Subject: Heavy robot arm for our handling and welding cells

Hello,

We build robot cells for foundries and for makers of car body parts, and sell them from a catalogue of standard layouts. We need our own floor-mounted six-axis industrial robot arm to put in them, 400 a year. Our cabinet supplies 24 V and six 400 V servo drives. Its two cables end in 40-pole rectangular plugs, one for power and one for signals.

The arm carries 165 kg, with the load's centre up to 300 mm in front of the tool flange. It reaches 2,674 mm from the swing axis to the wrist centre. Machines stand all round it, so there must be no dead angle. The three main axes turn at 90°/s or more, the three wrist axes at 150°/s or more. It returns to a point within ±0.3 mm. It weighs no more than 1,350 kg, so that our fitters can place it with the hoists they have.

Tools fit a flange to ISO 9409-1-125-6-M10, and need air at 6 bar and a four-wire 24 V, 2 A line as far as the elbow. Our floor plate has eight M20 anchors, at (±262, ±268) and (±322, ±222) mm from the swing axis, and two 16 mm dowels at (220, ±240).

The arm works two shifts a day in dust, oil mist and some spray. If power fails it must hold its pose, and a trapped person must be freed by hand without running the drives. ISO 10218-1 applies. A customer's own fitter must be able to change a motor, or the whole wrist, on site.

The works cost, without the cabinet, should stay under 24,000 euros.

Regards,
Head of product, robot cells

# The design

**What 165 kg does at full stretch**

The payload weighs 1,619 N. With its centre 300 mm off the flange and the flange 240 mm from the wrist centre, the wrist's bend axis holds 1,619 × 0.54 = 874 Nm. With the arm stretched and the load at the flange, 2.61 m from the shoulder, the payload alone asks 4,200 Nm there. The arm's own weight brings that to about 10,000 Nm by estimate. The shoulder sets the layout.

**Where the reach comes from**

The shoulder axis lies 300 mm ahead of the swing axis and 750 mm up. The lower arm is 1,113 mm long. The forearm runs 1,275 mm forward, 250 mm above the elbow axis, which makes √(1275² + 250²) = 1,299 mm. The shoulder leans 75° at most, so the lower arm gives 1,113 × sin 75° = 1,075 mm of reach, and the sum is 300 + 1,075 + 1,299 = 2,674 mm. A lower arm only 1,075 mm long would give 1,038 mm, and leave the wrist 36 mm short.

A parallel link could drive the elbow from a motor at the shoulder. It takes the motor's 26 kg × 9.81 × 1.075 m = 274 Nm off the shoulder, and the reducer's weight as well. But a parallelogram goes flat within half a turn, and I want 220° at the elbow so that the forearm folds back over the turret. The elbow motor therefore sits at the elbow.

**Gas carries over half of the shoulder's load**

A drive for 10,000 Nm would be more than twice the size that the elbow needs. I add a counterbalance that pulls on a 175 mm crank. A coil spring whose force rises from 26 to 34 kN over the 152 mm of travel would be compressed by 34 / (8 / 152) = 646 mm, and the can behind the shoulder is only 395 mm long. So it is a bought nitrogen cylinder: bore 63, rod 36, 125 bar, which pulls with 2,099 mm² × 12.5 MPa = 26 kN when the arm is upright. At 75° forward it gives 34 kN × 0.175 m = 5,950 Nm. About 4,150 Nm at most is left for the drive.

The cylinder also limits the lean. At 90° forward the rod would need 197 mm of a 180 mm stroke, so the shoulder stops at 75°.

**Two types of motor and five of reducer for six axes**

Axes 1 to 3 share one type of 5 kW servo, and axes 4 to 6 one type of 2 kW servo. Shoulder and elbow also share their reducer and input gear. This serves the cost target: fewer types, larger batches.

A planetary gearbox with 3 arcmin of play would let the wrist move 2.3 mm at full reach, so all six reducers are cycloidal.

- Swing: ratio 184, rated 3,700 Nm, peak 9,000 Nm. Against about 3,100 kg m² with the loaded arm stretched out (estimate) that reaches 110°/s in 0.66 s at best. The motor turns at 3,370 rpm of its 4,000.
- Shoulder and elbow: 24 Nm × 209 × 0.86 = 4,300 Nm. The elbow's 110°/s takes 3,830 rpm.
- Roll: 9.5 Nm × 127.5 × 0.8 = 969 Nm, rated 960 Nm, at 170°/s.
- Bend: 9.5 Nm × 125 × 0.8 = 950 Nm, at 170°/s.
- Twist: ratio 85, held to its reducer's 490 Nm, at 250°/s.

The reducers' own bearings carry the links. The swing unit sees a tilting moment of about 12 kNm at rest (estimate), which its supplier must confirm.

**Wrist motors behind the elbow**

With the bend and twist motors at the wrist, the elbow would hold 19.7 kg × 9.81 × 1.275 m = 246 Nm more, and the wrist would have to house bodies 285 mm long. I put all three behind the elbow. Spur gears drive three concentric shafts through the forearm, and mitre gears turn the corners in the wrist.

The innermost shaft turns at 3,375 rpm over 979 mm. As a 22 mm tube with a 16 mm bore it whirls at about 5,000 rpm, an estimate still to be tested. A solid 22 mm bar would whirl at 22 / √(22² + 16²) = 0.81 of that, so the tube stays.

**Iron links, cast hollow**

The base, turret, lower arm, elbow, forearm, two wrist bodies and two balancer brackets are ductile iron EN-GJS-500-7, cast in sand. Welded boxes would need many hours of welding and stress relief for each arm, while patterns are shared by 400 arms a year. Aluminium has about 0.4 of the iron's stiffness, and the mass limit doesn't call for it. Casting asks for draft, 3 mm of stock on machined faces, and even walls. Heavy places are cored out or fed by risers.

The forearm tube is 140 mm outside and 120 inside. The payload gives 1,619 N × 1.44 m / 124 cm³ = 19 MPa at its rear end, so stiffness and casting set the wall.

**Gears, shafts and small pieces**

Gears are 16MnCr5, turned, toothed and case-hardened. I leave the flanks unground to save cost, and thin the teeth for what the quench adds. On axis 1 this leaves about 0.37 mm of play at a radius of 140 mm. Divided by the 46 behind it, that is 0.15 mm at the wrist.

Long shafts are ground 42CrMo4 tube with hobbed splines. The hose bracket, the cable cover and the connector panel are laser-cut steel. The gear cover and the round covers are milled or turned aluminium, which needs no moulds.

**A full turn, and still a stop**

A fixed stop takes its own width and the lug's out of the circle. So the stop is a steel pin that rocks 15° either way in a pocket of the base, and the lug stops about a degree beyond ±180°. In a crash the pin bends and is renewed. The elbow has a steel dog with two polyurethane blocks, the shoulder two small buffers.

**Cables, air and rescue**

The harness rises through the hollow swing axis and twists up to 180° either way over the 650 mm between two clamps. It passes shoulder and elbow in hose loops. No wire enters the forearm, so roll and twist can each turn 360° either way. Air and the tool line end on a plate at the elbow.

Each motor has a spring-applied brake. At the base, one button is held while one of six others releases its axis. This needs the cabinet's 24 V, but no drive.

In a power cut the cabinet may have no 24 V to give. So a battery box must come with each robot, and hang on its charger beside the cabinet. It isn't in the model yet. It needs a 6.3 A fuse and a plug like the power cable's. With the main switch off, it takes that cable's place in the robot's power socket and feeds the buttons. With 2.5 Ah it would hold a brake of 1.2 A open for 2 hours.

**Building it and changing parts**

Base, swing reducer and turret come first, then the lower arm with the balancer's rod eye already pinned into it, then elbow and forearm. The wrist is built on a bench. It slides in until its three splines engage, and is held by sixteen M8 screws. The balancer goes on with the arm upright and is charged last.

The roll and bend pinions have bearings of their own, so those motors come off without moving a gear. The other four motors bring their pinion with them.

An axis loses its brake with its motor and can sink, or at the shoulder rise: at 75° forward, the balancer's 5,950 Nm outpull the empty arm's 10,000 − 4,200 = 5,800 Nm. So motors are changed one at a time and in one pose, which the handbook shows: tool off, lower arm upright, forearm level with its front end slung from a hoist, hand hanging down. There the balancer lifts with only 26 kN × 3.5 mm = 91 Nm, against about 1,500 Nm (estimate) from the forearm's weight, and the arm rests in the sling. Where a failed motor keeps the arm from this pose, the hoist takes it there while that axis's release button is held; for the shoulder, the forearm is levelled first. If the lower arm leans back, the balancer throws the empty arm forward: at 60° with about 5,200 + 1,500 − 3,850 = 2,850 Nm (estimate), which the sling can't hold. There the button is only tapped, so that the brake catches the arm every few degrees, and nobody stands in the arm's way. Whether the brake can do so must first be worked out from its torque and the arm's inertia.

**Check against the brief**

- Payload: not yet shown for the wrist's motors. 874 Nm and about 40 Nm of its own weight (estimate) stand against 950, so that weight must be worked out from the model; above 76 Nm the bend axis needs a stronger drive. The tilting load on the wrist's reducers is for their supplier to confirm. At shoulder and elbow, a load 300 mm off the flange asks up to 4,650 Nm in the worst poses, 8% over the continuous rating and 6% over the reducer's 4,400. Both are ratings for motion: at standstill the motors hold 32 Nm × 209 × 0.86 = 5,750 Nm, and the reducer bears peaks of 11,000 Nm, so long holds are met. Motor heat and reducer life in cycles that stay near these poses must still be checked.
- Reach: met. At 75° of lean it is 300 + 1,075.1 + 1,299.3 = 2,674.4 mm.
- No dead angle: met, ±180°.
- Speed: within the motors' speed limits, at least 100°/s and 170°/s; with the full load, to be tested.
- ±0.3 mm: to be tested. Unground flanks are the weak spot, and must be ground if the arm fails.
- Mass: met, about 1,190 kg by estimate against the 1,350 kg allowed, though 8% over my budget of 1,100 kg.
- Tool flange, floor plate, cabinet plugs, air and tool line: met, with six M10 threads on a 125 mm circle, eight M20 anchor holes and two 16 mm dowel holes at the places you gave, two 40-pole sockets, and at the elbow a 4 mm air bore and four wires for 2 A.
- Two shifts a day in dust, oil mist and spray: to be tested. O-rings, lip seals and a gasket close the gear rooms; forearm root and motor plate rely on sealant.
- Holding the pose: to be tested. Rescue: met by the buttons while the cabinet has 24 V, but missed in a power cut until the battery box is added, which would last 2.5 Ah / 1.2 A = 2 hours.
- ISO 10218-1: missed at the shoulder's stops, otherwise to be assessed. The shoulder's buffers cushion only a slow overrun; at speed that axis relies on controller limits and brake. It needs stops that catch the loaded arm at full speed before the balancer's rod runs out of stroke; their size has to be worked out from the arm's energy.
- Change on site: to be tested, with the arm upright and in its sling. The balancer must be vented before it comes off.
- Cost: not costed; it must be added up and held against your 24,000 euros before release. Shared motors and reducers, sand castings and unground gears serve it.

The model that follows doesn't have these shoulder stops yet. They hold up its release; they also change the castings of turret and lower arm, and must be settled before you order patterns.

design.py (build123d, millimetres) builds the pieces and their assembly, and ends with product, the parts list, where each made piece names the folder of its shop programs. Its other words: bodies: what moves as one, the first standing still; joins: how the copies of a body hold; joints: a tree, each at 0 in the pose drawn; stops: copies that meet at the end of a range; loops: pins that close a linkage; couples: gears, screws, belts and cables; followers: pushed along until they touch; order: each copy with the way it comes from, and how far; show: about six seconds of the product at work; stands: false if it is held, hung or bolted down; mounted: what a wall, door or bench holds; pushed: stays until it is moved on; yearly: how many are made in a year; spec: the ratings, loads, sizes and flows of such a product; drives: what moves each axis; tools: tool points with their payload; harnesses: wires and cables with their ends, holds and runs, cut to length. Part 1 of 6:

FILE: design.py
"""Six-axis industrial arm for 165 kg, 2674 mm of reach. The forearm points along +x; millimetres and degrees."""
import cmath
import math
from collections import defaultdict
from functools import cache
from typing import NamedTuple

from build123d import *


X, Y, Z, ORIGIN = Vector(1, 0, 0), Vector(0, 1, 0), Vector(0, 0, 1), Vector(0, 0, 0)


# ---------------------------------------------------------------- kinds of size

class Holes(NamedTuple):
    """Like holes whose mouths open toward up. depth is the full diameter's, tap the thread's length, sink a counterbore (d, depth), fine a fine pitch."""
    name: str
    at: list
    up: Vector
    d: float
    depth: float
    tap: float = 0
    sink: tuple = None
    ream: bool = False
    fine: float = 0

    @property
    def pitch(self):
        return self.fine or PITCH[self.d]


class Seat(NamedTuple):
    """A round machined face or bore: its floor lies at `at`, and it is open over `rise` toward up. lead is the chamfer at its mouth."""
    name: str
    at: tuple
    up: Vector
    d: float
    rise: float
    inner: float = 0
    fit: bool = False
    lead: float = 0


class Pad(NamedTuple):
    """A flat machined face of width by length about `at`, cleared over `rise`."""
    name: str
    at: tuple
    up: Vector
    width: float
    length: float
    rise: float
    turn: float = 0


class Round(NamedTuple):
    """A turned shape about z. outer and bore are (d, z) or (d, z, fillet) with z rising; each groove, and each relief in the bore, is (d, from, to)."""
    outer: list
    bore: list = ()
    chamfer: float = 0.5
    grooves: list = ()
    reliefs: list = ()


class Teeth(NamedTuple):
    """Gear or spline teeth; thinned is what each gives to the backlash."""
    module: float
    count: int
    start: float
    end: float
    thinned: float = 0.04


class Neck(NamedTuple):
    """A thinner stretch of a shaft; beyond start and end it rises in coves of the diameter ball."""
    d: float
    start: float
    end: float
    ball: float


class Key(NamedTuple):
    """A DIN 6885 key, and how deep it lies in its shaft."""
    width: float
    height: float
    length: float
    depth: float


class Ring(NamedTuple):
    """A bearing, seal or bush."""
    bore: float
    d: float
    width: float

    @property
    def seat(self):
        """The bore that grips a bearing's outer ring (N6)."""
        return self.d - SNUG


class Clip(NamedTuple):
    """A retaining ring for a shaft or, if its groove's root is the larger, for a bore."""
    d: float
    root: float
    thickness: float
    rim: float
    slot: float
    lug: float = 0

    def groove(self, z):
        """The groove of a ring that starts at z."""
        start = z - (self.slot - self.thickness) / 2
        return self.root, start, start + self.slot


class Clamp(NamedTuple):
    """A DIN 3015-1 clamp: its length lies across the harness, and centres is the distance of its screws."""
    bore: float
    length: float
    centres: float
    height: float


class Motor(NamedTuple):
    """A servo: its flange face is z = 0, the shaft points to +z, the sockets to +x. drive is the shaft's key or spline."""
    square: float
    flange: float
    flats: float
    body: float
    cap_flats: float
    length: float
    pilot: float
    circle: float
    screw: int
    shaft: float
    shaft_length: float
    end_screw: int
    bearing: Ring
    drive: tuple
    power_at: tuple
    signal_at: tuple


class Reducer(NamedTuple):
    """A two-stage cycloidal unit: the planets start at z = 0, the carrier's output face is z = length."""
    length: float
    carrier: float
    body: float
    flange: float
    case_span: tuple
    flange_span: tuple
    plate: float
    disc: float
    pins: int
    sun: Teeth
    planet: int
    journal: float
    spigot: tuple
    case_holes: tuple
    carrier_holes: Holes
    cord: float
    dowels: tuple = ()

    @property
    def ratio(self):
        return 1 + self.pins * self.planet / self.sun.count

    @property
    def crank_radius(self):
        return self.sun.module * (self.sun.count + self.planet) / 2

    @property
    def throw(self):
        return round(0.28 * self.carrier / self.pins, 1)

    @property
    def levels(self):
        """Where the rear plate, the two discs and the front plate start."""
        rear = self.sun.end + 1
        return rear, rear + self.plate + 1, rear + self.plate + self.disc + 2, rear + self.plate + 2 * self.disc + 3


def on(at, up, turn=0):
    """The plane at a point, facing up, turned about up."""
    across = Y if abs(up.X) > 0.99 else (X - up * up.X).normalized()
    return Plane(Vector(at), across.rotate(Axis(ORIGIN, up), turn), up)


def polar(radius, angle):
    return radius * math.cos(math.radians(angle)), radius * math.sin(math.radians(angle))


def spaced(count, first=0):
    return [first + 360 * k / count for k in range(count)]


def circle(at, up, d, angles):
    """Points on a bolt circle."""
    return [on(at, up).from_local_coords((*polar(d / 2, a), 0)) for a in angles]


def steps(start, *lengths):
    """The (d, z) corners of a stepped diameter, from its start and each (d, end)."""
    starts = [start, *(end for _, end in lengths)]
    return [corner for (d, end), z in zip(lengths, starts) for corner in ((d, z), (d, end))]


def tapped(name, at, up, d, length, fine=0):
    """Tapped holes, drilled three pitches deeper than their thread."""
    return Holes(name, [Vector(p) for p in at], up, d, length + 3 * (fine or PITCH[d]), length, fine=fine)


def reamed(name, at, up, d, depth):
    return Holes(name, [Vector(p) for p in at], up, d, depth, ream=True)


def dowel_slots(at, up, size):
    """The places, width and depth of the slots that take a carrier's dowels."""
    return Holes("dowel slot", at, up, size[0] + PLAY, size[1] - DOWEL_SUNK + 1)


def zero_hole(centre, way, d, name="zero"):
    """A hole for the mastering gauge, in a round face of diameter d about a point of an axis."""
    return reamed(name, [Vector(centre) + way * (d / 2)], way, *ZERO_PIN)


def bored(name, at, up, d, depth, inner=0, lead=0.5):
    """A fitting bore with a lead-in; its floor lies depth below its face."""
    return Seat(name, at, up, d, depth + 1, inner, True, lead)


def ports(at, up, wall):
    """Ways through a wall into a gear room, tapped for grease plugs."""
    thread = (wall if wall < 2 * GREASE_PLUG else GREASE_PLUG) + 3
    return Holes("grease", [Vector(p) for p in at], up, GREASE_PLUG, max(wall + 2, thread + 4), thread)


def cleared(name, at, up, d, depth, sunk=0):
    """Clearance holes for screws of size d, counterbored if sunk."""
    return Holes(name, [Vector(p) for p in at], up, CLEARANCE[d], depth, sink=(COUNTERBORE[d], sunk) if sunk else None)


def spur(module, count, start, end):
    """The teeth of a case-hardened gear, thinned for backlash and for what the quench may add to its radius."""
    return Teeth(module, count, start, end, round(module * (BACKLASH + QUENCH_GROWTH * count / 2), 2))


def meshing(turn, teeth, toward, other):
    """The turn of a gear of `other` teeth that meshes with one of `teeth` at `turn`, from which it lies at the angle toward."""
    return toward + 180 + 180 / other - (turn - toward) * teeth / other


def mirrored(half):
    """A whole outline from its half on one side of the first axis."""
    return [*half, *((p[0], -p[1], *p[2:]) for p in reversed(half))]


# ---------------------------------------------------------------- sizes: standards and shop

PITCH = {3: 0.5, 4: 0.7, 5: 0.8, 6: 1, 8: 1.25, 10: 1.5, 12: 1.75, 16: 2, 20: 2.5, 24: 2}
CLEARANCE = {3: 3.4, 4: 4.5, 5: 5.5, 6: 6.6, 8: 9, 10: 11, 12: 13.5, 16: 17.5, 20: 22}
COUNTERBORE = {4: 8, 5: 10, 6: 11, 8: 15, 10: 18, 12: 20, 16: 25, 20: 42}
CAP_HEAD = {3: (5.5, 2.5), 4: (7, 3), 5: (8.5, 4), 6: (10, 5), 8: (13, 6), 10: (16, 8), 12: (18, 10), 16: (24, 14), 20: (30, 17)}  # ISO 4762: head, key
BUTTON_HEAD = {4: (7.6, 2.2, 2.5), 6: (10.5, 3.3, 4)}  # ISO 7380: head, height, key
DRILL_POINT, STOCK, DRAFT = 118, 3, 1
PLAY, TIGHT, SNUG = 0.04, 0.02, 0.012  # off a spigot, onto a pressed shaft, and onto one that carries small bearings (m5)
PRESSURE_ANGLE, KEY_ROOM = 20, 0.3
BACKLASH, QUENCH_GROWTH = 0.04, 0.001  # shares of the module and of the radius. Flanks stay as hobbed and hardened, for want of a gear grinder
GREASE_PLUG = 8  # each gear room has an inlet and an outlet
ZERO_PIN = (6, 9)  # at each axis both links have a hole; at zero they take the two pins of the mastering gauge
DOWEL, HARD_DOWEL, DOG_DOWEL, STOP_DOWEL, SPRING_PIN, DOWEL_SUNK = (8, 24), (10, 24), (16, 40), (20, 60), (4, 20), 10
DOWEL_SLIP = 0.03  # the brackets and the motor plate are reamed this much over their dowels' size
DOWEL_FLOAT = 0.5  # a spigot centres each of the wrist's carriers, so its dowels stand in radial slots with this much room either way
# The castings are EN-GJS-500-7. Their "fixture" holes take the screws that hold them on the mill

# ---------------------------------------------------------------- sizes: axes

SHOULDER_X, SHOULDER_Z, LOWER_ARM, ELBOW_RISE, FOREARM, HAND = 300, 750, 1113, 250, 1275, 240
SHOULDER = Vector(SHOULDER_X, 0, SHOULDER_Z)
ELBOW = SHOULDER + Z * LOWER_ARM
WRIST = ELBOW + Vector(FOREARM, 0, ELBOW_RISE)
PAYLOAD = 165

# ---------------------------------------------------------------- sizes: bought units

MITRE_KEY, SHAFT_KEY, TUBE_KEY = Key(4, 4, 18, 2.5), Key(5, 5, 14, 3), Key(8, 5, 16, 2.5)
SHAFT_CLIP, PIVOT_CLIP, SPINDLE_CLIP = Clip(15, 14.3, 1, 2.2, 1.1, 3.6), Clip(50, 47, 2, 5.1, 2.15, 6.9), Clip(40, 39, 1.5, 2.3, 1.6)  # DIN 471; the last is of type SW
STUB_CLIP, PINION_CLIP, EYE_CLIP = Clip(35, 37, 1.5, 3.4, 1.6, 5.4), Clip(42, 44.5, 1.75, 4.1, 1.85, 5.9), Clip(62, 65, 2, 5.5, 2.15, 7.3)  # DIN 472
MITRE_SHIM, LARGE_SHIM, STOP_SHIM = Ring(12, 18, 1), Ring(30, 37, 1), Ring(20, 28, 1.3)  # DIN 988, picked from 0.5 to 1.5 in steps of 0.1 to set backlash and end play
BEARING_6002, BEARING_6003, BEARING_6006, BEARING_6202 = Ring(15, 32, 9), Ring(17, 35, 10), Ring(30, 55, 13), Ring(15, 35, 11)
BEARING_6806, BEARING_6808, BEARING_6809, BEARING_6815 = Ring(30, 42, 7), Ring(40, 52, 7), Ring(45, 58, 7), Ring(75, 95, 10)
BEARING_6906, BEARING_6908, BEARING_6910, BEARING_6911 = Ring(30, 47, 9), Ring(40, 62, 12), Ring(50, 72, 12), Ring(55, 80, 13)
STUB_SPRING, PINION_SPRING, SPINDLE_SPRING = Ring(29.5, 34.7, 2), Ring(36.5, 41.7, 2), Ring(46, 51.7, 2)  # wave washers on outer rings, as fitted
WAVE_T, WAVE_SQUEEZE = 0.5, 0.6
SWING_SEAL, ROLL_SEAL, BEND_SEAL = Ring(90, 110, 12), Ring(60, 90, 10), Ring(50, 62, 5)
INPUT_SEAL, SPINDLE_SEAL, STUB_SEAL = Ring(42, 55, 7), Ring(45, 55, 7), Ring(17, 35, 7)  # they keep the wrist's grease out of its three tubes
MOTOR_SPLINE = Teeth(1, 18, 22, 45, 0.16)  # on the wrist motors; its play takes up 0.08 of offset
CORD, CORD_DEPTH, CORD_WIDTH = 2, 1.55, 2.7  # O-rings are squeezed 22%, in grooves that they fill to 75%
CORD_SUNK = CORD_DEPTH / 2
LIP = 0.13  # how far a shaft stretches a seal's lip, as a share of the seal's section
SEAL_GRIP = 0.15  # the press allowance on its outside (DIN 3760)
SEAL_TAPER = (5.5, 8)  # off the diameter and along it, on a shaft that enters against a lip (DIN 3760)
MOTOR_PILOT, MOTOR_CORD, SPIGOT, CORNERS = 4, 118, 4, spaced(4, 45)
LARGE = Motor(176, 22, 168, 339, 152, 373, 114.3, 200, 12, 35, 40, 10, Ring(40, 80, 18), Key(10, 8, 28, 5), (-20, -305), (-20, -356))
SMALL = Motor(130, 12, 130, 240, 120, 285, 110, 145, 8, 22, 45, 8, Ring(30, 62, 16), MOTOR_SPLINE, (10, -218), (10, -266))
POWER_PLUG, SIGNAL_PLUG = (23, 30, 52), (17, 24, 46)  # thread, barrel, reach to the cable
POLES = {POWER_PLUG: 6, SIGNAL_PLUG: 8}
SOCKET_HEIGHT, PLUG_HEIGHT, TALL_PLUG_HEIGHT, LIFTING_THREAD_Z, BREATHER_Z = 12, 30, 64, -188, -72
CRANKS, POSTS, CARRIER_DOWELS, TWIST_BOLTS = spaced(3, 90), spaced(3, 17) + spaced(3, 43), (65, 235), spaced(9, 30)
SWING_BOLTS = [*range(45, 226, 15), 308, 322]  # clear of the shoulder wall and the motor
SWING_CASE_CIRCLE, SWING_CIRCLE, ARM_CASE_CIRCLE, ARM_CIRCLE = 452, 360, 324, 170
ROLL_CASE_CIRCLE, ROLL_CIRCLE, BEND_CASE_CIRCLE, BEND_CIRCLE, TWIST_CASE_CIRCLE, TWIST_CIRCLE = 202, 108, 167, 96, 142, 58
TWIST_DOWEL_CIRCLE = 94
SWING = Reducer(112, 400, 430, 474, (0, 104), (10, 62), 16, 14, 46, Teeth(3, 42, 0, 14), 42, 136, (294, 270),
                (cleared("case", circle(Z * 62, Z, SWING_CASE_CIRCLE, spaced(16)), Z, 12, 52),),
                tapped("turret", circle(Z * 112, Z, SWING_CIRCLE, SWING_BOLTS), Z, 16, 26), 320)
ARM = Reducer(100, 270, 300, 352, (-6, 88), (0, 25), 16, 15, 52, Teeth(1.5, 18, 0, 13), 72, 36, (120, 90),
              (cleared("case", circle(Z * 25, Z, ARM_CASE_CIRCLE, spaced(16)), Z, 12, 25),
               tapped("case", circle(ORIGIN, -Z, ARM_CASE_CIRCLE, spaced(16, 11.25)), -Z, 12, 25)),
              tapped("arm", circle(Z * 100, Z, ARM_CIRCLE, spaced(12)), Z, 16, 26), 135)
# By friction alone the screws of the wrist's three carriers hold 2670, 2380 and 1490 N m; each joint has two dowels as well.
# Those of the bend reducer's case hold 4780 N m, against a peak of 2000.
ROLL = Reducer(112, 160, 186, 218, (-6, 110), (0, 20), 20, 20, 50, Teeth(2, 27, 0, 17), 27, 42, (0, 88),
               (cleared("case", circle(Z * 20, Z, ROLL_CASE_CIRCLE, spaced(16)), Z, 8, 20),),
               cleared("wrist", circle(Z * 112, Z, ROLL_CIRCLE, POSTS), Z, 12, 100), 124,
               (reamed("dowels", circle(Z * 112, Z, ROLL_CIRCLE, CARRIER_DOWELS), Z, HARD_DOWEL[0], DOWEL_SUNK),))
BEND = Reducer(66, 136, 150, 180, (2, 63), (6, 34), 11, 12, 50, Teeth(2, 24, 0, 8), 24, 30, (76, 66),
               (cleared("case", circle(Z * 34, Z, BEND_CASE_CIRCLE, spaced(16)), Z, 8, 28),),
               cleared("wrist", circle(Z * 66, Z, BEND_CIRCLE, POSTS), Z, 12, 60), 120,
               (reamed("dowels", circle(Z * 66, Z, BEND_CIRCLE, CARRIER_DOWELS), Z, HARD_DOWEL[0], DOWEL_SUNK),))
TWIST = Reducer(63, 112, 128, 156, (0, 60), (22, 34), 10, 10, 40, Teeth(1, 21, 0, 8), 42, 15, (40, 24),
                (cleared("case", circle(Z * 34, Z, TWIST_CASE_CIRCLE, spaced(12, 15)), Z, 6, 12),),
                tapped("flange", circle(Z * 63, Z, TWIST_CIRCLE, TWIST_BOLTS), Z, 10, 13.5), 72,
                (reamed("dowels", circle(Z * 63, Z, TWIST_DOWEL_CIRCLE, CARRIER_DOWELS), Z, DOWEL[0], DOWEL_SUNK),))
# What seals or carries a reducer's input, and where it starts
INPUT_RINGS = {"Roll": {"input seal": (INPUT_SEAL, 93)}, "Bend": {"rear bearing": (BEARING_6906, 9), "front bearing": (BEARING_6006, 49)}}
ARM_CLAMP, TRUNK_CLAMP, HOSE_CLAMP = Clamp(25, 50, 33, 36), Clamp(30, 59, 40, 42), Clamp(38, 71, 52, 58)  # groups 3, 4 and 5
CLAMP_WIDTH, CLAMP_SUNK = 30, 8
BRANCH_CLIP, MOTOR_CLIP, CLIP_WIDTH, CLIP_FOOT = 18, 13, 15, 2


def clamp_holes(up, *clamps):
    """The tapped holes under harness clamps, each given as its foot, the way that the harness runs, and its size."""
    return tapped("harness clamps", [Vector(at) + up.cross(way) * (s * size.centres / 2) for at, way, size in clamps for s in (-1, 1)], up, 6, 14)


# ---------------------------------------------------------------- sizes: base (origin on the floor, on axis 1)

BASE_BOTTOM, BASE_TOP, NOSE_TOP, FOOT_TOP, BASE_REAR, BASE_SIDE, BASE_WALL = 8, 205, 187, 36, -498, 290, 15
BASE_DRUM, SWING_SEAT, GREASE_FLOOR = 550, 233, 206
SWING_Z = SWING_SEAT - SWING.flange_span[0]
BASE_PLAN = mirrored([(280, 160, 8), (188, 160), (188, BASE_SIDE, 8), (-192, BASE_SIDE, 8), (-192, 263), (-324, 160), (-376, 160), (-417, 201, 8), (BASE_REAR - 6, 201)])
NOSE_PLAN = mirrored([(343, 158, 8), (240, 158)])
BASE_ROOM = mirrored([(262, 143, 20), (171, 143), (171, 273, 20), (-152, 273, 20), (-318, 143), (-350, 143, 20)])
NOSE_ROOM, POCKET_BOSS = mirrored([(326, 141, 20), (200, 141)]), (92, 120, 43)
BOSS_ROOM = (66, 86, 151)  # long, wide, from z; over a side pocket only the boss's two cheeks go on up to the roof
SOCKET_ROOM = mirrored([(-300, 142), (-382, 142), (-420, 180), (BASE_REAR - 20, 180)])
SOCKET_ROOM_Z = (28, 185)
FOOT_PLAN = [(158, 150, 6), (350, 150, 6), (350, 270, 6), (322, 298, 6), (158, 298, 6)]
SIDE_PANEL = (-186, 88, 300)  # from x, to x, out to y
SIDE_POCKETS, SIDE_POCKET_Z = [(-73, -35, 12), (-17, 50, 58)], (55, 138)  # from x, to x, deep
BASE_RIBS = [(240, 156, 36, BASE_TOP), (-451, 196, 18, 154)]  # x, y, d, up to z
# The harness twists between two clamps on axis 1, one under the cable tube and one behind the shoulder's drum
TWIST_SPAN, AXIS_CLAMP_X = (110, 790), TRUNK_CLAMP.height / 2
LOW_CLAMP, HIGH_CLAMP = (((s * AXIS_CLAMP_X, 0, z), Z, TRUNK_CLAMP) for s, z in zip((-1, 1), TWIST_SPAN))
# The base's two clamps are closed on a carrier outside; it slides in by the panel's opening, which its screws face
CARRIER_T, CARRIER_R, CARRIER_WIDTH, CARRIER_X, CARRIER_Z = 8, 10, 80, -310, (92, 136, 183)
BASE_CLAMP = ((-260, 0, CARRIER_Z[1]), X, TRUNK_CLAMP)
CARRIER_SCREWS, CARRIER_BOSS = [Vector(CARRIER_X, y, 169) for y in (-24, 24)], (30, 154)  # long, down to z
CARRIER_HOLES = [cleared("base", [at - X * CARRIER_T for at in CARRIER_SCREWS], -X, 8, CARRIER_T + 1), clamp_holes(X, LOW_CLAMP), clamp_holes(-Z, BASE_CLAMP)]
# The skirt's lug rocks the stop pin over in its pocket, and axis 1 stops a degree beyond either end of its range. The pin bears the drive's 30 kN.
# In a crash it bends over the pocket's mouth at 110 to 170 kN, takes the arm's 5.7 kJ in 23 degrees, and is renewed; the lug would yield at 210 kN.
SKIRT_LUG, LUG_BOSS = (52, 312, 60, 20), (30, 110, 6)  # angle, out to radius, wide, high
STOP_ANGLE, STOP_RADIUS, STOP_PIVOT_Z, STOP_T, STOP_WIDTH, STOP_LEAN, STOP_PLAY = SKIRT_LUG[0] + 180, 283, 70, 25, 70, 15, 1.5
STOP_WAY = Vector(*polar(1, STOP_ANGLE))
STOP_AT = Plane(STOP_WAY * STOP_RADIUS + Z * STOP_PIVOT_Z, Z, STOP_WAY)
STOP_OUTLINE = mirrored([(235, 25, 2), (227, 25, 8), (214, 18, 20), (180, STOP_WIDTH / 2, 40), (-30, STOP_WIDTH / 2, 25)])
STOP_HOLE = reamed("pivot", [Z * STOP_T], Z, STOP_DOWEL[0] + 0.1, STOP_T + 1)
STOP_FLANK = [(high, (STOP_WIDTH / 2 + polar(high, STOP_LEAN)[1]) / polar(1, STOP_LEAN)[0]) for high in (125, 60)]
STOP_POCKET = mirrored([(145, STOP_FLANK[0][1] + 14), (*STOP_FLANK[0], 30), STOP_FLANK[1], (-80, STOP_FLANK[1][1])])  # it drains to the floor
STOP_BOSS, STOP_WALL = mirrored([(125, 112), (55, 70, 40), (-90, 70)]), 20
SWITCH_BAR, SWITCH_BAR_X, SWITCH_BAR_SCREWS = (50, 310, 34), -376, (-95, 95)
SWITCH_ANGLE, SWITCH_NOSE, SWITCH_SIZE, SWITCH_BODY, SWITCH_SCREWS, SWITCH_LEAD = 200, 319, (118, 40, 50), 30, [(70, 12), (92, -12)], 81
SWITCH_BARREL = (30, 48, 20)  # d, long, high
SWITCH_AT = on((*polar(SWITCH_NOSE, SWITCH_ANGLE), BASE_TOP + 1 + SWITCH_BAR[2]), Z, SWITCH_ANGLE)
SWITCH_LEAD_XY = polar(SWITCH_NOSE + SWITCH_LEAD, SWITCH_ANGLE)
SWITCH_BAR_AT = Vector(SWITCH_BAR_X, 0, BASE_TOP + 1)
SWITCH_BAR_HOLES = [cleared("base", [(0, y, SWITCH_BAR[2]) for y in SWITCH_BAR_SCREWS], Z, 8, SWITCH_BAR[2] + 1, 10),
                    tapped("switch", [SWITCH_AT.from_local_coords(p) - SWITCH_BAR_AT for p in SWITCH_SCREWS], Z, 5, 14),
                    Holes("lead", [Vector(SWITCH_LEAD_XY[0] - SWITCH_BAR_X, SWITCH_LEAD_XY[1], SWITCH_BAR[2])], Z, 12, SWITCH_BAR[2] + 1)]
TUBE_CIRCLE, TUBE_FLANGE = 112, 6
PANEL_SIZE, PANEL_R, PANEL_T, PANEL_Z = (400, 197), 4, 5, (BASE_BOTTOM + BASE_TOP) / 2
GASKET_T, GASKET_WIDTH, PANEL_SPACER = 5, 22, Ring(6.4, 10, 3.5)  # foam, squeezed 30% down to the spacers; it keeps spray off the boards, and the base drains to the floor
GASKET_HOLE = PANEL_SPACER.d + 1
DRAIN_WAY = Vector(*polar(1, 101))
PANEL_SCREWS = [(u, v) for u in (-188, -65, 65, 188) for v in (-88, 88)]
BASE_CUTS = [*(Pad("foot", (sx * 254, sy * 224, 0), -Z, 200, 156, STOCK + 1) for sx in (-1, 1) for sy in (-1, 1)),
             Seat("reducer face", (0, 0, SWING_SEAT), Z, SWING.flange + 8, 3 * STOCK, SWING.carrier - 10),
             bored("reducer pilot", (0, 0, SWING_Z - 1), Z, SWING.body + 0.4, 11, SWING.carrier - 10, 0.3),
             Seat("tube face", (0, 0, GREASE_FLOOR), Z, 146, STOCK + 1, 70),
             Seat("tube bore", (0, 0, BASE_TOP - BASE_WALL - 5), Z, SWING_SEAL.bore, 27, fit=True),
             Seat("O-ring recess", (0, 0, GREASE_FLOOR - CORD_DEPTH), Z, SWING_SEAL.bore + 2 * CORD_WIDTH, CORD),
             Pad("switch pad", (SWITCH_BAR_X, 0, BASE_TOP + 1), Z, 60, 320, STOCK + 1)]
BASE_HOLES = {h.name: h for h in (
    Holes("fixture", circle(Z * (BASE_TOP - BASE_WALL - 4), -Z, 250, spaced(4, 45)), -Z, GREASE_PLUG, 30, 26),
    ports([DRAIN_WAY * (SWING.flange / 2) + Z * (BASE_TOP + 7)], DRAIN_WAY, 36),
    cleared("anchors", [(sx * x, sy * y, FOOT_TOP) for x, y in ((262, 268), (322, 222)) for sx in (-1, 1) for sy in (-1, 1)], Z, 20, FOOT_TOP + 1, 2),
    reamed("floor dowels", [(220, s * 240, FOOT_TOP) for s in (-1, 1)], Z, 16, FOOT_TOP + 3),
    tapped("reducer", circle(Z * SWING_SEAT, Z, SWING_CASE_CIRCLE, spaced(16)), Z, 12, 22),
    tapped("tube", circle(Z * GREASE_FLOOR, Z, TUBE_CIRCLE, spaced(4)), Z, 6, 12),
    tapped("switch bar", [(SWITCH_BAR_X, y, BASE_TOP + 1) for y in SWITCH_BAR_SCREWS], Z, 8, 13),
    Holes("switch lead", [Vector(*SWITCH_LEAD_XY, BASE_TOP + 1)], Z, 12, 50),
    tapped("panel", [(BASE_REAR, u, PANEL_Z + v) for u, v in PANEL_SCREWS], -X, 6, 12),
    tapped("side plug", [(-137, -SIDE_PANEL[2] + 1, 100)], -Y, 16, 16),
    tapped("side", [(152, -BASE_SIDE + 1, z) for z in (78, 140)], -Y, 10, 20),
    tapped("socket box", [(-475, -200, z) for z in (78, 140)], -Y, 8, 10),
    tapped("front", [(BASE_PLAN[2][0] - 2, 10 - BASE_SIDE, 152)], X, 6, 10),
    reamed("stop pivot", [STOP_AT.from_local_coords(Z * (STOP_DOWEL[1] - STOP_WALL + 1))], STOP_WAY, STOP_DOWEL[0] - TIGHT, STOP_DOWEL[1] + 3),
    zero_hole(Z * (BASE_TOP + 14), Vector(*polar(1, 169)), SWING.flange),
    tapped("earth", [(-440, -150, SOCKET_ROOM_Z[0])], Z, 6, 10),
    tapped("harness carrier", CARRIER_SCREWS, -X, 8, 16))}

# ---------------------------------------------------------------- sizes: turret (origin as the base's)

SKIRT_D, SKIRT_BOTTOM, TABLE_BOTTOM, APRON_BOTTOM, TABLE_TOP = 560, 285, 375, 385, 402
TURRET_SEAT, GEAR_ROOF, PAD_TOP, SWING_MOTOR_Z = SWING_Z + SWING.length, 378, 404, 410
SWING_PINION, CENTRE_GEAR, CENTRE_GEAR_Z = spur(2.5, 28, 36, 60), spur(2.5, 112, 0, 20), 352
SWING_MOTOR_Y = -SWING_PINION.module * (SWING_PINION.count + CENTRE_GEAR.count) / 2
TABLE_PLAN = [(200, -281, 4), (200, -150), (200, 320), (115, 455, 15), (-465, 420, 20), (-465, 20, 15), (-290, -30, 40), (-226, -200, 40), (-226, -281, 4)]
APRON_PLAN = [(190, -192), (365, -62, 4), (365, 316, 4), (190, 316)]
DRUM_D, DRUM_NEAR, DRUM_FAR, RECESS_D, RECESS_Y, BOSS_D, DRUM_BORE, RIM_CIRCLE = 476, -60, 90, 410, 5, 286, 424, 444
SHOULDER_MOTOR_Y, SHOULDER_SEAT_Y, WALL_FAR, SHOULDER_ZERO = -30, 37, 72, X.rotate(Axis.Y, 175)
DRUM_WEB = 27  # it carries the reducer's seat, and feeds it as the casting freezes
WALL_SIDE = [(66, 395), (364, 395), (364, 437), (470, 600), (66, 740)]
DRUM_SEAM, DRUM_NOTCH = ((0, 43), (234, 250), (-2, 3), 2), ((43, 130), (200, 250), (32, 100), 3)  # angles, radii, y and corner
EDGE_TABS, EDGE_TAB, EDGE_TAB_Y = (-182, 152), (84, 14, 2), -285
# The post between the wall's two pockets feeds the drum from the hub as the casting freezes
WALL_POCKETS = [[(84, 418, 15), (190, 418, 15), (190, 531, 15), (150, 555, 60), (84, 630, 10)], [(236, 418, 15), (310, 418, 15), (367, 508, 15), (236, 508, 15)]]
TABLE_RIBS, RIB_T = [(110, 400), (140, 560)], 20  # angle, out to radius; under the balancer's far bracket
RIB_SIDE = [(380, TABLE_BOTTOM), (380, 336), (540, 336), (540, 308), (700, 308), (1140, 360), (1140, TABLE_BOTTOM)]  # d, z
PINION_BOSS = (106, 62, 25)  # closes the swing pinion's room under the skirt
WEB_SIDE, WEB_Y = [(18, 395), (80, 395), (80, 760), (18, 700, 20)], (-58, -46)
GUSSET_X, GUSSET_T, GUSSET_SIDE = (174, 282), 14, [(-50, 398), (-112, 398), (-62, 504), (-50, 504)]
APRON_RIB_Y, APRON_RIB_SIDE = (-38, 32), [(265, 340), (361, APRON_BOTTOM + 1), (265, APRON_BOTTOM + 1)]
GUARD_SIDE, GUARD_Y = [(192, 395), (364, 395), (364, 545, 25), (335, 572, 15), (270, 548), (192, 535, 15)], (228, 315)
GUARD_POCKET = [(210, 405, 10), (346, 405, 10), (346, 538, 10), (331, 552, 10), (275, 531), (210, 520, 10)]  # it leaves even walls
STOP_ANGLES, STOP_Y, BUFFER_RADIUS, BUFFER_Y, BUFFER = (-30, 144), [(8, 98), (8, 85)], 274, 55, (36, 16)
STOP_SIDES = [[polar(225, angle), (*polar(300, angle), 3), *back] for angle, back in zip(STOP_ANGLES, ([(165, -236), (126, -208)], [(-266, 140, 6), (-222, 50)]))]  # about axis 2
BUFFER_HOLES = [tapped(name, [SHOULDER + X.rotate(Axis.Y, -angle) * BUFFER_RADIUS + Y * BUFFER_Y], Z.rotate(Axis.Y, -angle) * s, 8, 16)
                for name, angle, s in zip(("front buffer", "rear buffer"), STOP_ANGLES, (1, -1))]
CLAMP_POST_SIDE = [(AXIS_CLAMP_X, TWIST_SPAN[1] - 18, 2), (74, TWIST_SPAN[1] - 22), (80, TWIST_SPAN[1] + 22), (AXIS_CLAMP_X, TWIST_SPAN[1] + 18, 2)]
CAM_ANGLE, CAM_HEIGHT, CAM_RADIUS, CAM_PLAN, CAM_BOSS = 228, 42, 253, mirrored([(266, 25, 6), (241, 25, 3)]), (30, 54, 6)
CAM_SCREWS = [(CAM_RADIUS, -13), (CAM_RADIUS, 13)]
CAM_HOLES = cleared("skirt", [(x, y, -CAM_HEIGHT) for x, y in CAM_SCREWS], -Z, 8, CAM_HEIGHT + 1, 9)
BALANCER_Y, BRACKET_GAP, PIVOT_X, PIVOT_Z, CRANK = 215, 290, -470, 738, 175
BRACKET_Y = (BALANCER_Y - BRACKET_GAP / 2, BALANCER_Y + BRACKET_GAP / 2)
BRACKET_FOOT, BRACKET_FOOT_X, BRACKET_GRIP = (340, 88, 22), -285, 20
BRACKET_SCREWS = [(BRACKET_FOOT_X + x, y) for x in (-140, -35, 70) for y in (-31, 31)]
BRACKET_DOWELS = [(BRACKET_FOOT_X - 90, 31), (BRACKET_FOOT_X + 30, 31)]
TURRET_CLAMPS = [((-45, 225, PAD_TOP), Y, TRUNK_CLAMP), ((75, 410, PAD_TOP), X, HOSE_CLAMP)]
TURRET_CUTS = [Seat("carrier face", (0, 0, TURRET_SEAT), -Z, SWING.carrier + 16, STOCK + 1, 270),
               bored("carrier pilot", (0, 0, GEAR_ROOF - 5), -Z, SWING.spigot[0], GEAR_ROOF - TURRET_SEAT - 5, 250),
               Seat("gear roof", (0, 0, GEAR_ROOF), -Z, SWING.spigot[0] - 4, 6, 70),
               bored("seal seat", (0, 0, GEAR_ROOF + SWING_SEAL.width), -Z, SWING_SEAL.d, SWING_SEAL.width, lead=1),
               Pad("motor pad", (0, SWING_MOTOR_Y, SWING_MOTOR_Z), Z, 184, 184, STOCK + 1),
               bored("motor pilot", (0, SWING_MOTOR_Y, SWING_MOTOR_Z - 6), Z, LARGE.pilot, 6),
               *(Pad("bracket pad", (BRACKET_FOOT_X, y, PAD_TOP), Z, 348, 96, STOCK + 1) for y in BRACKET_Y),
               Seat("motor face", SHOULDER + Y * SHOULDER_MOTOR_Y, -Y, BOSS_D + 6, STOCK + 1, 50),
               bored("motor pilot", SHOULDER + Y * (SHOULDER_MOTOR_Y + 6), -Y, LARGE.pilot, 6),
               Seat("reducer face", SHOULDER + Y * SHOULDER_SEAT_Y, Y, ARM.flange + 8, STOCK + 1, 240),
               bored("reducer pilot", SHOULDER + Y * (SHOULDER_SEAT_Y - 7), Y, ARM.body, 7, 240, 0.3)]
TURRET_HOLES = {h.name: h for h in (
    Holes("fixture", [Vector(x, y, TABLE_TOP) for x, y in ((-205, -255), (-450, 215), (-40, 400), (175, -255))], Z, 8, 35, 31),
    ports(circle(SHOULDER + Y * SHOULDER_MOTOR_Y, -Y, 216, (165, 270)), -Y, 26)._replace(name="shoulder grease"),
    ports([(-105, -60, TABLE_TOP)], Z, TABLE_TOP - GEAR_ROOF),
    cleared("carrier", circle(Z * TABLE_TOP, Z, SWING_CIRCLE, SWING_BOLTS), Z, 16, TABLE_TOP - TURRET_SEAT + 1, 19),
    tapped("swing motor", circle((0, SWING_MOTOR_Y, SWING_MOTOR_Z), Z, LARGE.circle, CORNERS), Z, 12, 21),
    tapped("shoulder motor", circle(SHOULDER + Y * SHOULDER_MOTOR_Y, -Y, LARGE.circle, CORNERS), -Y, 12, 21),
    tapped("reducer", circle(SHOULDER + Y * SHOULDER_SEAT_Y, Y, ARM_CASE_CIRCLE, spaced(16)), Y, 12, 19),
    tapped("rim", circle(SHOULDER + Y * DRUM_NEAR, -Y, RIM_CIRCLE, range(-45, 181, 15)), -Y, 10, 18),
    tapped("brackets", [(x, y + dy, PAD_TOP) for y in BRACKET_Y for x, dy in BRACKET_SCREWS], Z, 12, 19),
    tapped("edge", [(x + dx, EDGE_TAB_Y, 388) for x in EDGE_TABS for dx in (-26, 0, 26)], -Y, 8, 12),
    *BUFFER_HOLES,
    reamed("bracket dowels", [(x, y + dy, PAD_TOP) for y in BRACKET_Y for x, dy in BRACKET_DOWELS], Z, HARD_DOWEL[0] - TIGHT, DOWEL_SUNK + 1),
    tapped("apron", [(222, -130, TABLE_TOP)], Z, 8, TABLE_TOP - APRON_BOTTOM - 4),
    tapped("front", [(WALL_SIDE[2][0], 10, 424)], X, 6, 10),
    zero_hole(Z * (SKIRT_BOTTOM + 20), Vector(*polar(1, 169)), SKIRT_D - 3),
    zero_hole(SHOULDER + Y * (DRUM_FAR - 9), SHOULDER_ZERO, DRUM_D - 5, "shoulder zero"),
    clamp_holes(-X, HIGH_CLAMP)._replace(name="axis clamp"),
    tapped("cam", [on(Z * SKIRT_BOTTOM, Z, CAM_ANGLE).from_local_coords(p) for p in CAM_SCREWS], -Z, 8, 15),
    clamp_holes(Z, *TURRET_CLAMPS))}

# The bracket's origin is the balancer's pivot.
BRACKET_T, BRACKET_BOSS, TRUNNION_D, BRACKET_DROP = 30, (124, 60), 50, PIVOT_Z - PAD_TOP
BRACKET_SIDE = [(18, -320), (20, -238, 60), (-50, -103, 20), (-46, 10, 60), (-22, 72, 80), (48, 122, 150), (135, 141, 150), (240, 120, 80), (352, -60, 60), (352, -320)]
BRACKET_WINDOW = [(145, -268, 25), (266, -268, 25), (266, -140, 25), (145, -140, 25)]
BRACKET_POCKET = [(48, -290, 15), (48, -230, 60), (-18, -100, 15), (75, -50, 30), (75, 98, 15), (222, 98, 50), (286, -45, 50), (286, -290, 15)]
BRACKET_CLIP = Vector(300, -BRACKET_T / 2, -95)
BRACKET_CUTS = [Pad("sole", (BRACKET_FOOT_X - PIVOT_X, 0, -BRACKET_DROP), -Z, 350, 96, 3 * STOCK),
                *(Seat("boss face", Y * (s * BRACKET_BOSS[1] / 2), Y * s, BRACKET_BOSS[0] + 6, STOCK + 1, 30) for s in (-1, 1)),
                *(bored("trunnion bore", Y * -s, Y * s, TRUNNION_D, BRACKET_BOSS[1] / 2 + 1, lead=1) for s in (-1, 1))]
BRACKET_LEDGES = [Pad("screw face", (BRACKET_FOOT_X - PIVOT_X, s * (BRACKET_T / 2 + 4), BRACKET_GRIP + 9 - BRACKET_DROP), Y * s, 350, 18, 26) for s in (1, -1)]
BRACKET_HOLES = {h.name: h for h in (
    Holes("fixture", [Vector(200, -BRACKET_T / 2, z) for z in (-100, 0)] + [Vector(120, -BRACKET_T / 2, -200)], -Y, 8, BRACKET_T + 1),
    cleared("foot", [(x - PIVOT_X, y, BRACKET_GRIP - BRACKET_DROP) for x, y in BRACKET_SCREWS], Z, 12, BRACKET_GRIP + 1),
    reamed("dowels", [(x - PIVOT_X, y, BRACKET_GRIP - BRACKET_DROP) for x, y in BRACKET_DOWELS], Z, HARD_DOWEL[0] + DOWEL_SLIP, BRACKET_GRIP + 1),
    tapped("clip", [BRACKET_CLIP], -Y, 8, 14))}

# ---------------------------------------------------------------- sizes: lower arm (origin on axis 2, at y = 0)

ARM_WIDTH, ARM_OUTER, ARM_WALL, HUB_D, HUB_ROOM, HUB_WALL = 242, 382, 11, 268, 202, 27
ELBOW_SEAT_Y, ELBOW_ZERO = 175, Z
HUB_Y, HEAD_Y = SHOULDER_SEAT_Y + ARM.length, ELBOW_SEAT_Y + ARM.length
ARM_INNER = [(155, -200), (155, 310, 60), (280, 675, 420), (280, 1300)]  # y, z of the face toward the turret
ARM_RELIEF, ARM_RELIEF_Y = [(78, 930), (140, 930), (140, 1113), (20, 1006)], 302
ARM_ROOM_WIDTH, ARM_ROOM_R = ARM_WIDTH - 2 * (ARM_WALL + 3), 12  # the core follows both hubs into the corners, and ends there in this radius
ARM_WINDOWS, ARM_WINDOW_WIDTH = [(280, 130), (765, 130)], 100  # middle, length
LUG_ANGLES, LUG_RADII, LUG_Y = (49, 80), (244, 312), (20, 162)
LUG_POCKET = (54, 77), (236, 298), (34, 130)
LUG_BACKING, LUG_BACKING_AT, LUG_BACKING_T, LUG_BACKING_SLOPE = (180, 190, 40), (80, 268), 30, 45  # wide, high, corner; the thicker wall behind the lug
NECK_LUG, NECK_BACKING, NECK_BACKING_Z = (-76, 935, 22, 56, 256), (90, 200, 28), 970  # x, z, wide, high, out to y
NECK_SWELL = [(-112, 813), (-145, 894, 12), (-138, 922, 8), (-112, 934)]
# The elbow's dog meets the neck's lug at -81 degrees, and the horn on the arm's head at 141
DOG_ANGLE, DOG_REACH = -9, -NECK_LUG[0] - NECK_LUG[2] / 2
HORN_ANGLE, HORN_Y = DOG_ANGLE + 141, (252, 284, 320)
HORN_SIDE = [(60, DOG_REACH), (218, DOG_REACH, 4), (218, DOG_REACH + 30, 10), (10, 119)]
HORN_NOSE = [(154, DOG_REACH, 4), *HORN_SIDE[1:3], (154, DOG_REACH + 36, 10)]
FORK_GAP, FORK_T, FORK_R, FORK_PIN, FORK_KEEPER = 37, 20, 34, 30, 24
HUB_BAND = [(HUB_D - 6, 310), (HUB_D + 4, 335), (HUB_D + 6, ARM_OUTER)]  # d, y
HUB_COVER, HUB_COVER_CIRCLE = (228, 10), 214
ARM_CLAMPS = [((0, ARM_OUTER, z), Z, size) for z, size in ((155, HOSE_CLAMP), (580, ARM_CLAMP), (973, HOSE_CLAMP))]
COVER_SPAN, COVER_T, COVER_R, COVER_SPACER = (135, 1056), 2, 2.5, 45
COVER_NOTCHES = [(110, 84, 15), (190, 206, 30)]  # round the two hoses and their clamps
COVER_SCREWS = [(x, z) for x in (-92, 92) for z in (230, 560, 928)]
HUBS = [(0, HUB_Y), (LOWER_ARM, HEAD_Y)]
ARM_CUTS = [*(Seat("cover seat", (0, ARM_OUTER - HUB_COVER[1], z), Y, HUB_COVER[0], HUB_COVER[1] + 1, 180) for z, _ in HUBS),
            *(Seat("screw face", (0, y + HUB_WALL, z), Y, HUB_ROOM - 5, STOCK + 1) for z, y in HUBS),
            *(Seat("carrier face", (0, y, z), -Y, ARM.carrier + 6, STOCK + 1) for z, y in HUBS),
            *(bored("carrier pilot", (0, y + SPIGOT + 1, z), -Y, ARM.spigot[0], SPIGOT + 1) for z, y in HUBS)]
FORK_BORE = Seat("crank pin's seat", (-CRANK, BALANCER_Y + FORK_GAP / 2 + FORK_T + 1, 0), -Y, FORK_PIN, FORK_GAP + 2 * FORK_T + 2, fit=True)
ARM_HOLES = {h.name: h for h in (
    Holes("fixture", [Vector(x, y, z) for x, y, z in ((-25, 155, 260), (25, 155, 260), (0, 280, 800))], -Y, 8, LUG_BACKING_T + 4),
    cleared("carriers", [p for z, y in HUBS for p in circle((0, y + HUB_WALL, z), Y, ARM_CIRCLE, spaced(12))], Y, 16, HUB_WALL + 1),
    tapped("hub covers", [p for z, _ in HUBS for p in circle((0, ARM_OUTER - HUB_COVER[1], z), Y, HUB_COVER_CIRCLE, spaced(6))], Y, 5, 10),
    tapped("pin keeper", [(FORK_KEEPER - CRANK, BALANCER_Y + FORK_GAP / 2 + FORK_T, 0)], Y, 6, 13),
    tapped("cable cover", [(x, ARM_OUTER, z) for x, z in COVER_SCREWS], Y, 6, 14),
    tapped("earth", [(70, ARM_OUTER, 720)], Y, 6, 14),
    tapped("hub", [(HUB_D / 2 - 3, y, -8) for y in (227, 243)], X, 5, 8),
    tapped("neck", [(x, ARM_INNER[-1][0], z) for x, z in ((18, 940), (-96, 930), (-96, 944))], -Y, 6, 8),
    zero_hole(Y * (HUB_Y + 13), SHOULDER_ZERO, HUB_D - 8),
    zero_hole((0, HEAD_Y + 14, LOWER_ARM), ELBOW_ZERO, ARM_WIDTH - 1, "elbow zero"),
    clamp_holes(Y, *ARM_CLAMPS))}

# ---------------------------------------------------------------- sizes: elbow and forearm (origin on axis 3, at y = 0)

ELBOW_NEAR, ELBOW_FAR, ELBOW_FRONT, DISC_D, DISC_Y = -103, 171, 254, 356, 130
ELBOW_MOTOR_Y = ELBOW_SEAT_Y - (SHOULDER_SEAT_Y - SHOULDER_MOTOR_Y)
BARREL_REAR, BARREL_FRONT, BARREL_D, ROOT_D, ROOT_PILOT = 145, 262, 250, 270, 140
ELBOW_SIDE = [(BARREL_REAR + 2, ELBOW_RISE - 10), (BARREL_REAR + 2, -62, 130), (68, -134), (94, -158, 6), (ELBOW_FRONT, -88, 14), (ELBOW_FRONT, ELBOW_RISE - 10)]
ELBOW_ROOM = [(162, 205, 10), (162, -60), (150, -112, 6), (240, -76, 10), (240, 205, 10)]
BARREL = [(0, BARREL_REAR - STOCK), (BARREL_D, BARREL_REAR - STOCK), (BARREL_D, 218), (ROOT_D, 226), (ROOT_D, BARREL_FRONT + STOCK), (0, BARREL_FRONT + STOCK)]
WRIST_MODULE, WHEEL_FACE, WRIST_STAGES = 2, 14, {"roll": (24, 60), "bend": (24, 60), "twist": (41, 43)}  # teeth of pinion and wheel
MOTOR_RADIUS = WRIST_MODULE * sum(WRIST_STAGES["roll"]) / 2
MOTOR_ANGLES = {"roll": 0, "bend": 126, "twist": -126}
MOTOR_SPOTS = {axis: polar(MOTOR_RADIUS, angle) for axis, angle in MOTOR_ANGLES.items()}
WHEEL_X = {"twist": 148, "bend": 166, "roll": 184}
WHEEL_ROOM, PINION_ROOMS, TWIST_BOSS = 134, {"roll": 66, "bend": 66, "twist": 92}, 104
# A wall across the barrel carries the roll wheel's two bearings. Each long pinion runs in a bearing there and one in the motor plate, and stays
# in mesh when its motor is drawn out of its spline
WALL_SPAN, ROLL_BEARING_X, LONG_PINIONS, PINION_BEARING_Z = (202, 244), 224, ("roll", "bend"), 26
PINION_CLIP_Z = PINION_BEARING_Z - PINION_SPRING.width - PINION_CLIP.thickness
WHEEL_AXIS = on(Z * ELBOW_RISE, X)
# The dog's blocks take half of the 1 kJ of an overrun at full speed. Its waist bears the drive's 61 kN, and yields at 100 kN for the rest; it is then renewed.
DOG_RADIUS, DOG_DEPTH, DOG_HEIGHT, DOG_FOOT, DOG_WAIST, DOG_NOSE, DOG_BUFFER = 207, 48, 102, (122, 32), 38, -52, (48, 25, 32)
DOG_HEAD, DOG_CHIN = DOG_REACH - DOG_BUFFER[2], DOG_HEIGHT - DOG_BUFFER[1]
DOG_OUTLINE = mirrored([(DOG_HEIGHT, DOG_HEAD), (DOG_CHIN, DOG_HEAD), (DOG_CHIN - 10, DOG_WAIST / 2, 12), (DOG_FOOT[1], DOG_WAIST / 2, 12), (DOG_FOOT[1], DOG_FOOT[0] / 2, 2), (0, DOG_FOOT[0] / 2)])
DOG_AT = on(X.rotate(Axis.Y, -DOG_ANGLE) * DOG_RADIUS + Y * ELBOW_SEAT_Y, Y, -DOG_ANGLE)
DOG_SCREWS, DOG_DOWELS = [(9, -47), (9, 47)], [(-8, -27), (-8, 27)]
DOG_HOLES = [cleared("elbow", DOG_SCREWS, -Z, 16, DOG_FOOT[1] + 1), reamed("dowels", DOG_DOWELS, -Z, DOG_DOWEL[0] + TIGHT, DOG_DOWEL[1] / 2 + 1)]
FILLER_Y, FILLERS, GREASE_WAY_Z = -35, [(178, 122), (244, 131)], 104  # both nipples feed the wheels' room

ROOT_CIRCLE, ROOT_BOLTS, ROOT_SUNK = 216, [35, 63, 91, 160, 180, 200, 269, 297, 325], 55
PLATE_T, PLATE_OUTLINE = 40, mirrored([(155, 70, 8), (24, 140, 25), (-120, 140, 25)])
PLATE_SCREWS = [*(polar(105, a) for a in (49, 77, -49, -77)), (-84, 0)]
PLATE_DOWELS = [polar(82, a) for a in (63, -63)]
WRIST_MOTOR_X = BARREL_REAR - PLATE_T
SERVICE_AT, SERVICE_SIZE, SERVICE_T, SERVICE_WINDOW = Vector(ELBOW_FRONT + 2, 18, 0), (196, 136), 4, (150, 96)
SERVICE_SCREWS = [(u, v) for u in (-88, 88) for v in (-56, 56)]
USER_BOX, USER_ROOM, USER_BOX_AT, USER_LEDGE = (80, 104, 48), (52, 92, 42), (-38, 4), (4, 8)
AIR_THREAD, AIR_PITCH = 14, 1
AIR_OUTLET = tapped("air", [(42, -22, SERVICE_T)], Z, AIR_THREAD, SERVICE_T + 3, AIR_PITCH)
USER_BOX_SCREWS = [(u, v) for u in (-33, 33) for v in (-30, 30)]
USER_WAY = Vector(BARREL_REAR + 2, -70, 95)
HOSE_PLATE_T, HOSE_PLATE_R, HOSE_PLATE_Y, HOSE_PLATE_Z, RAIL_END = 6, 8, 397, (228, 368), (-196, 20)
HOSE_PLATE_SCREWS = [(WRIST_MOTOR_X + 14, z) for z in (242, 263, 284)]
RAIL_Y = PLATE_OUTLINE[0][0]
HOSE_PLATE_HOLES = cleared("motor plate", [(x, RAIL_Y + HOSE_PLATE_T, z) for x, z in HOSE_PLATE_SCREWS], Y, 8, HOSE_PLATE_T + 1)
USER_BOX_HOLES = [tapped("plate", USER_BOX_SCREWS, -Z, 4, 10), tapped("socket", [(USER_BOX[0] / 2, 16, 22)], X, 16, 18, fine=1.5)]
ELBOW_CLAMPS = [((BARREL_REAR - HOSE_PLATE_T, 365, 300), Y, HOSE_CLAMP), ((-70, RAIL_Y + HOSE_PLATE_T, 285), X, ARM_CLAMP), ((RAIL_END[0], 55, 275), Y, ARM_CLAMP)]
HOSE_CLAMP_HOLES = [clamp_holes(up, clamp) for up, clamp in zip((-X, Y, -X), ELBOW_CLAMPS)]
ELBOW_CUTS = [Seat("reducer face", Y * ELBOW_SEAT_Y, Y, DISC_D + 8, 3 * STOCK, 190),
              bored("reducer pilot", Y * (ELBOW_SEAT_Y - 7), Y, ARM.body, 7, 190, 0.3),
              Pad("dog pad", DOG_AT.origin, Y, DOG_DEPTH + 28, DOG_FOOT[0] + 16, STOCK + 1, -DOG_ANGLE),
              Seat("motor face", Y * ELBOW_MOTOR_Y, -Y, 244, STOCK + 1, 50),
              bored("motor pilot", Y * (ELBOW_MOTOR_Y + 6), -Y, LARGE.pilot, 6),
              Seat("plate face", (BARREL_REAR, 0, ELBOW_RISE), -X, BARREL_D + 6, 7),
              Seat("boss face", WHEEL_AXIS.from_local_coords((*MOTOR_SPOTS["twist"], BARREL_REAR)), -X, TWIST_BOSS + 4, 7),
              bored("wheel bearing", (WALL_SPAN[0] + BEARING_6815.width + 1, 0, ELBOW_RISE), -X, BEARING_6815.d, BEARING_6815.width + 1, lead=1),
              bored("hub bearing", (ROLL_BEARING_X + BEARING_6911.width, 0, ELBOW_RISE), -X, BEARING_6911.d, 24, lead=1),
              *(cut for floor in (WHEEL_AXIS.from_local_coords((*MOTOR_SPOTS[axis], WALL_SPAN[0] + BEARING_6806.width)) for axis in LONG_PINIONS)
                for cut in (bored("pinion bearing", floor, -X, BEARING_6806.d, BEARING_6806.width), Seat("pinion relief", floor + X * 2, -X, BEARING_6806.d - 4, 2))),
              Seat("forearm face", (BARREL_FRONT, 0, ELBOW_RISE), X, ROOT_D + 6, 7),
              bored("forearm pilot", (BARREL_FRONT - 9, 0, ELBOW_RISE), X, ROOT_PILOT, 9, lead=1),
              Pad("service pad", SERVICE_AT, X, SERVICE_SIZE[0] + 8, SERVICE_SIZE[1] + 8, 6)]
ELBOW_HOLES = {h.name: h for h in (
    tapped("grease", circle(Y * DISC_Y, -Y, 270, (60, 130, 200)), -Y, GREASE_PLUG, 26),
    ports([(185, BARREL_D / 2, ELBOW_RISE)], Y, 11)._replace(name="outlet"),
    Holes("fixture", [Vector(ELBOW_ROOM[0][0], y, z) for y in (-35, 70) for z in (-15, 30)], X, 8, 18),
    cleared("reducer", circle(Y * DISC_Y, -Y, ARM_CASE_CIRCLE, spaced(16, 11.25)[2:13]), -Y, 12, ELBOW_SEAT_Y - DISC_Y + 1, 1),
    tapped("reducer front", circle(Y * ELBOW_SEAT_Y, Y, ARM_CASE_CIRCLE, (-45, -22.5, 0, 22.5, 45)), Y, 12, 19),
    tapped("motor", circle(Y * ELBOW_MOTOR_Y, -Y, LARGE.circle, CORNERS), -Y, 12, 21),
    cleared("forearm", circle((BARREL_REAR, 0, ELBOW_RISE), X, ROOT_CIRCLE, ROOT_BOLTS), -X, 12, BARREL_FRONT - BARREL_REAR + 1, ROOT_SUNK),
    tapped("plate", [(BARREL_REAR, u, ELBOW_RISE + v) for u, v in PLATE_SCREWS], -X, 8, 17),
    Holes("dowels", [Vector(BARREL_REAR, u, ELBOW_RISE + v) for u, v in PLATE_DOWELS], -X, DOWEL[0], 14, ream=True),
    tapped("service plate", [SERVICE_AT + Vector(0, u, v) for u, v in SERVICE_SCREWS], X, 6, 10),
    Holes("grease way", [Vector(BARREL_FRONT, FILLER_Y, ELBOW_RISE + GREASE_WAY_Z)], X, 8.5, BARREL_FRONT - FILLERS[0][0] - 2),
    tapped("fillers", [(x, FILLER_Y, ELBOW_RISE + z) for x, z in FILLERS], Z, 10, 28, fine=1),
    tapped("dog", [DOG_AT.from_local_coords(p) for p in DOG_SCREWS], Y, 16, 32),
    reamed("dog dowels", [DOG_AT.from_local_coords(p) for p in DOG_DOWELS], Y, DOG_DOWEL[0] - TIGHT, DOG_DOWEL[1] / 2 + 1),
    zero_hole(Y * (ELBOW_SEAT_Y - 8), ELBOW_ZERO, DISC_D),
    tapped("side", [(x, ELBOW_NEAR, z) for x in (168, 238) for z in (-55, 55)], -Y, 10, 15),
    tapped("small side", [(156, ELBOW_NEAR, -18)], -Y, 6, 12),
    Holes("user cables", [USER_WAY], -X, 24, 22))}
PLATE_CUTS = [*(bored("motor pilot", (*at, 5), -Z, SMALL.pilot, 5) for at in MOTOR_SPOTS.values()),
              Seat("pinion way", (*MOTOR_SPOTS["twist"], PLATE_T + 1), -Z, PINION_ROOMS["twist"] - 2, PLATE_T - 4),
              *(bored("pinion bore", (*MOTOR_SPOTS[axis], PLATE_T + 1), -Z, BEARING_6806.d, PLATE_T - 4) for axis in LONG_PINIONS),
              bored("bearing bore", Z * (PLATE_T - BEARING_6906.width), Z, BEARING_6906.d, BEARING_6906.width), Seat("hub room", Z * (PLATE_T - BEARING_6906.width - 2), Z, 42, 2)]
PLATE_LEAD = 1
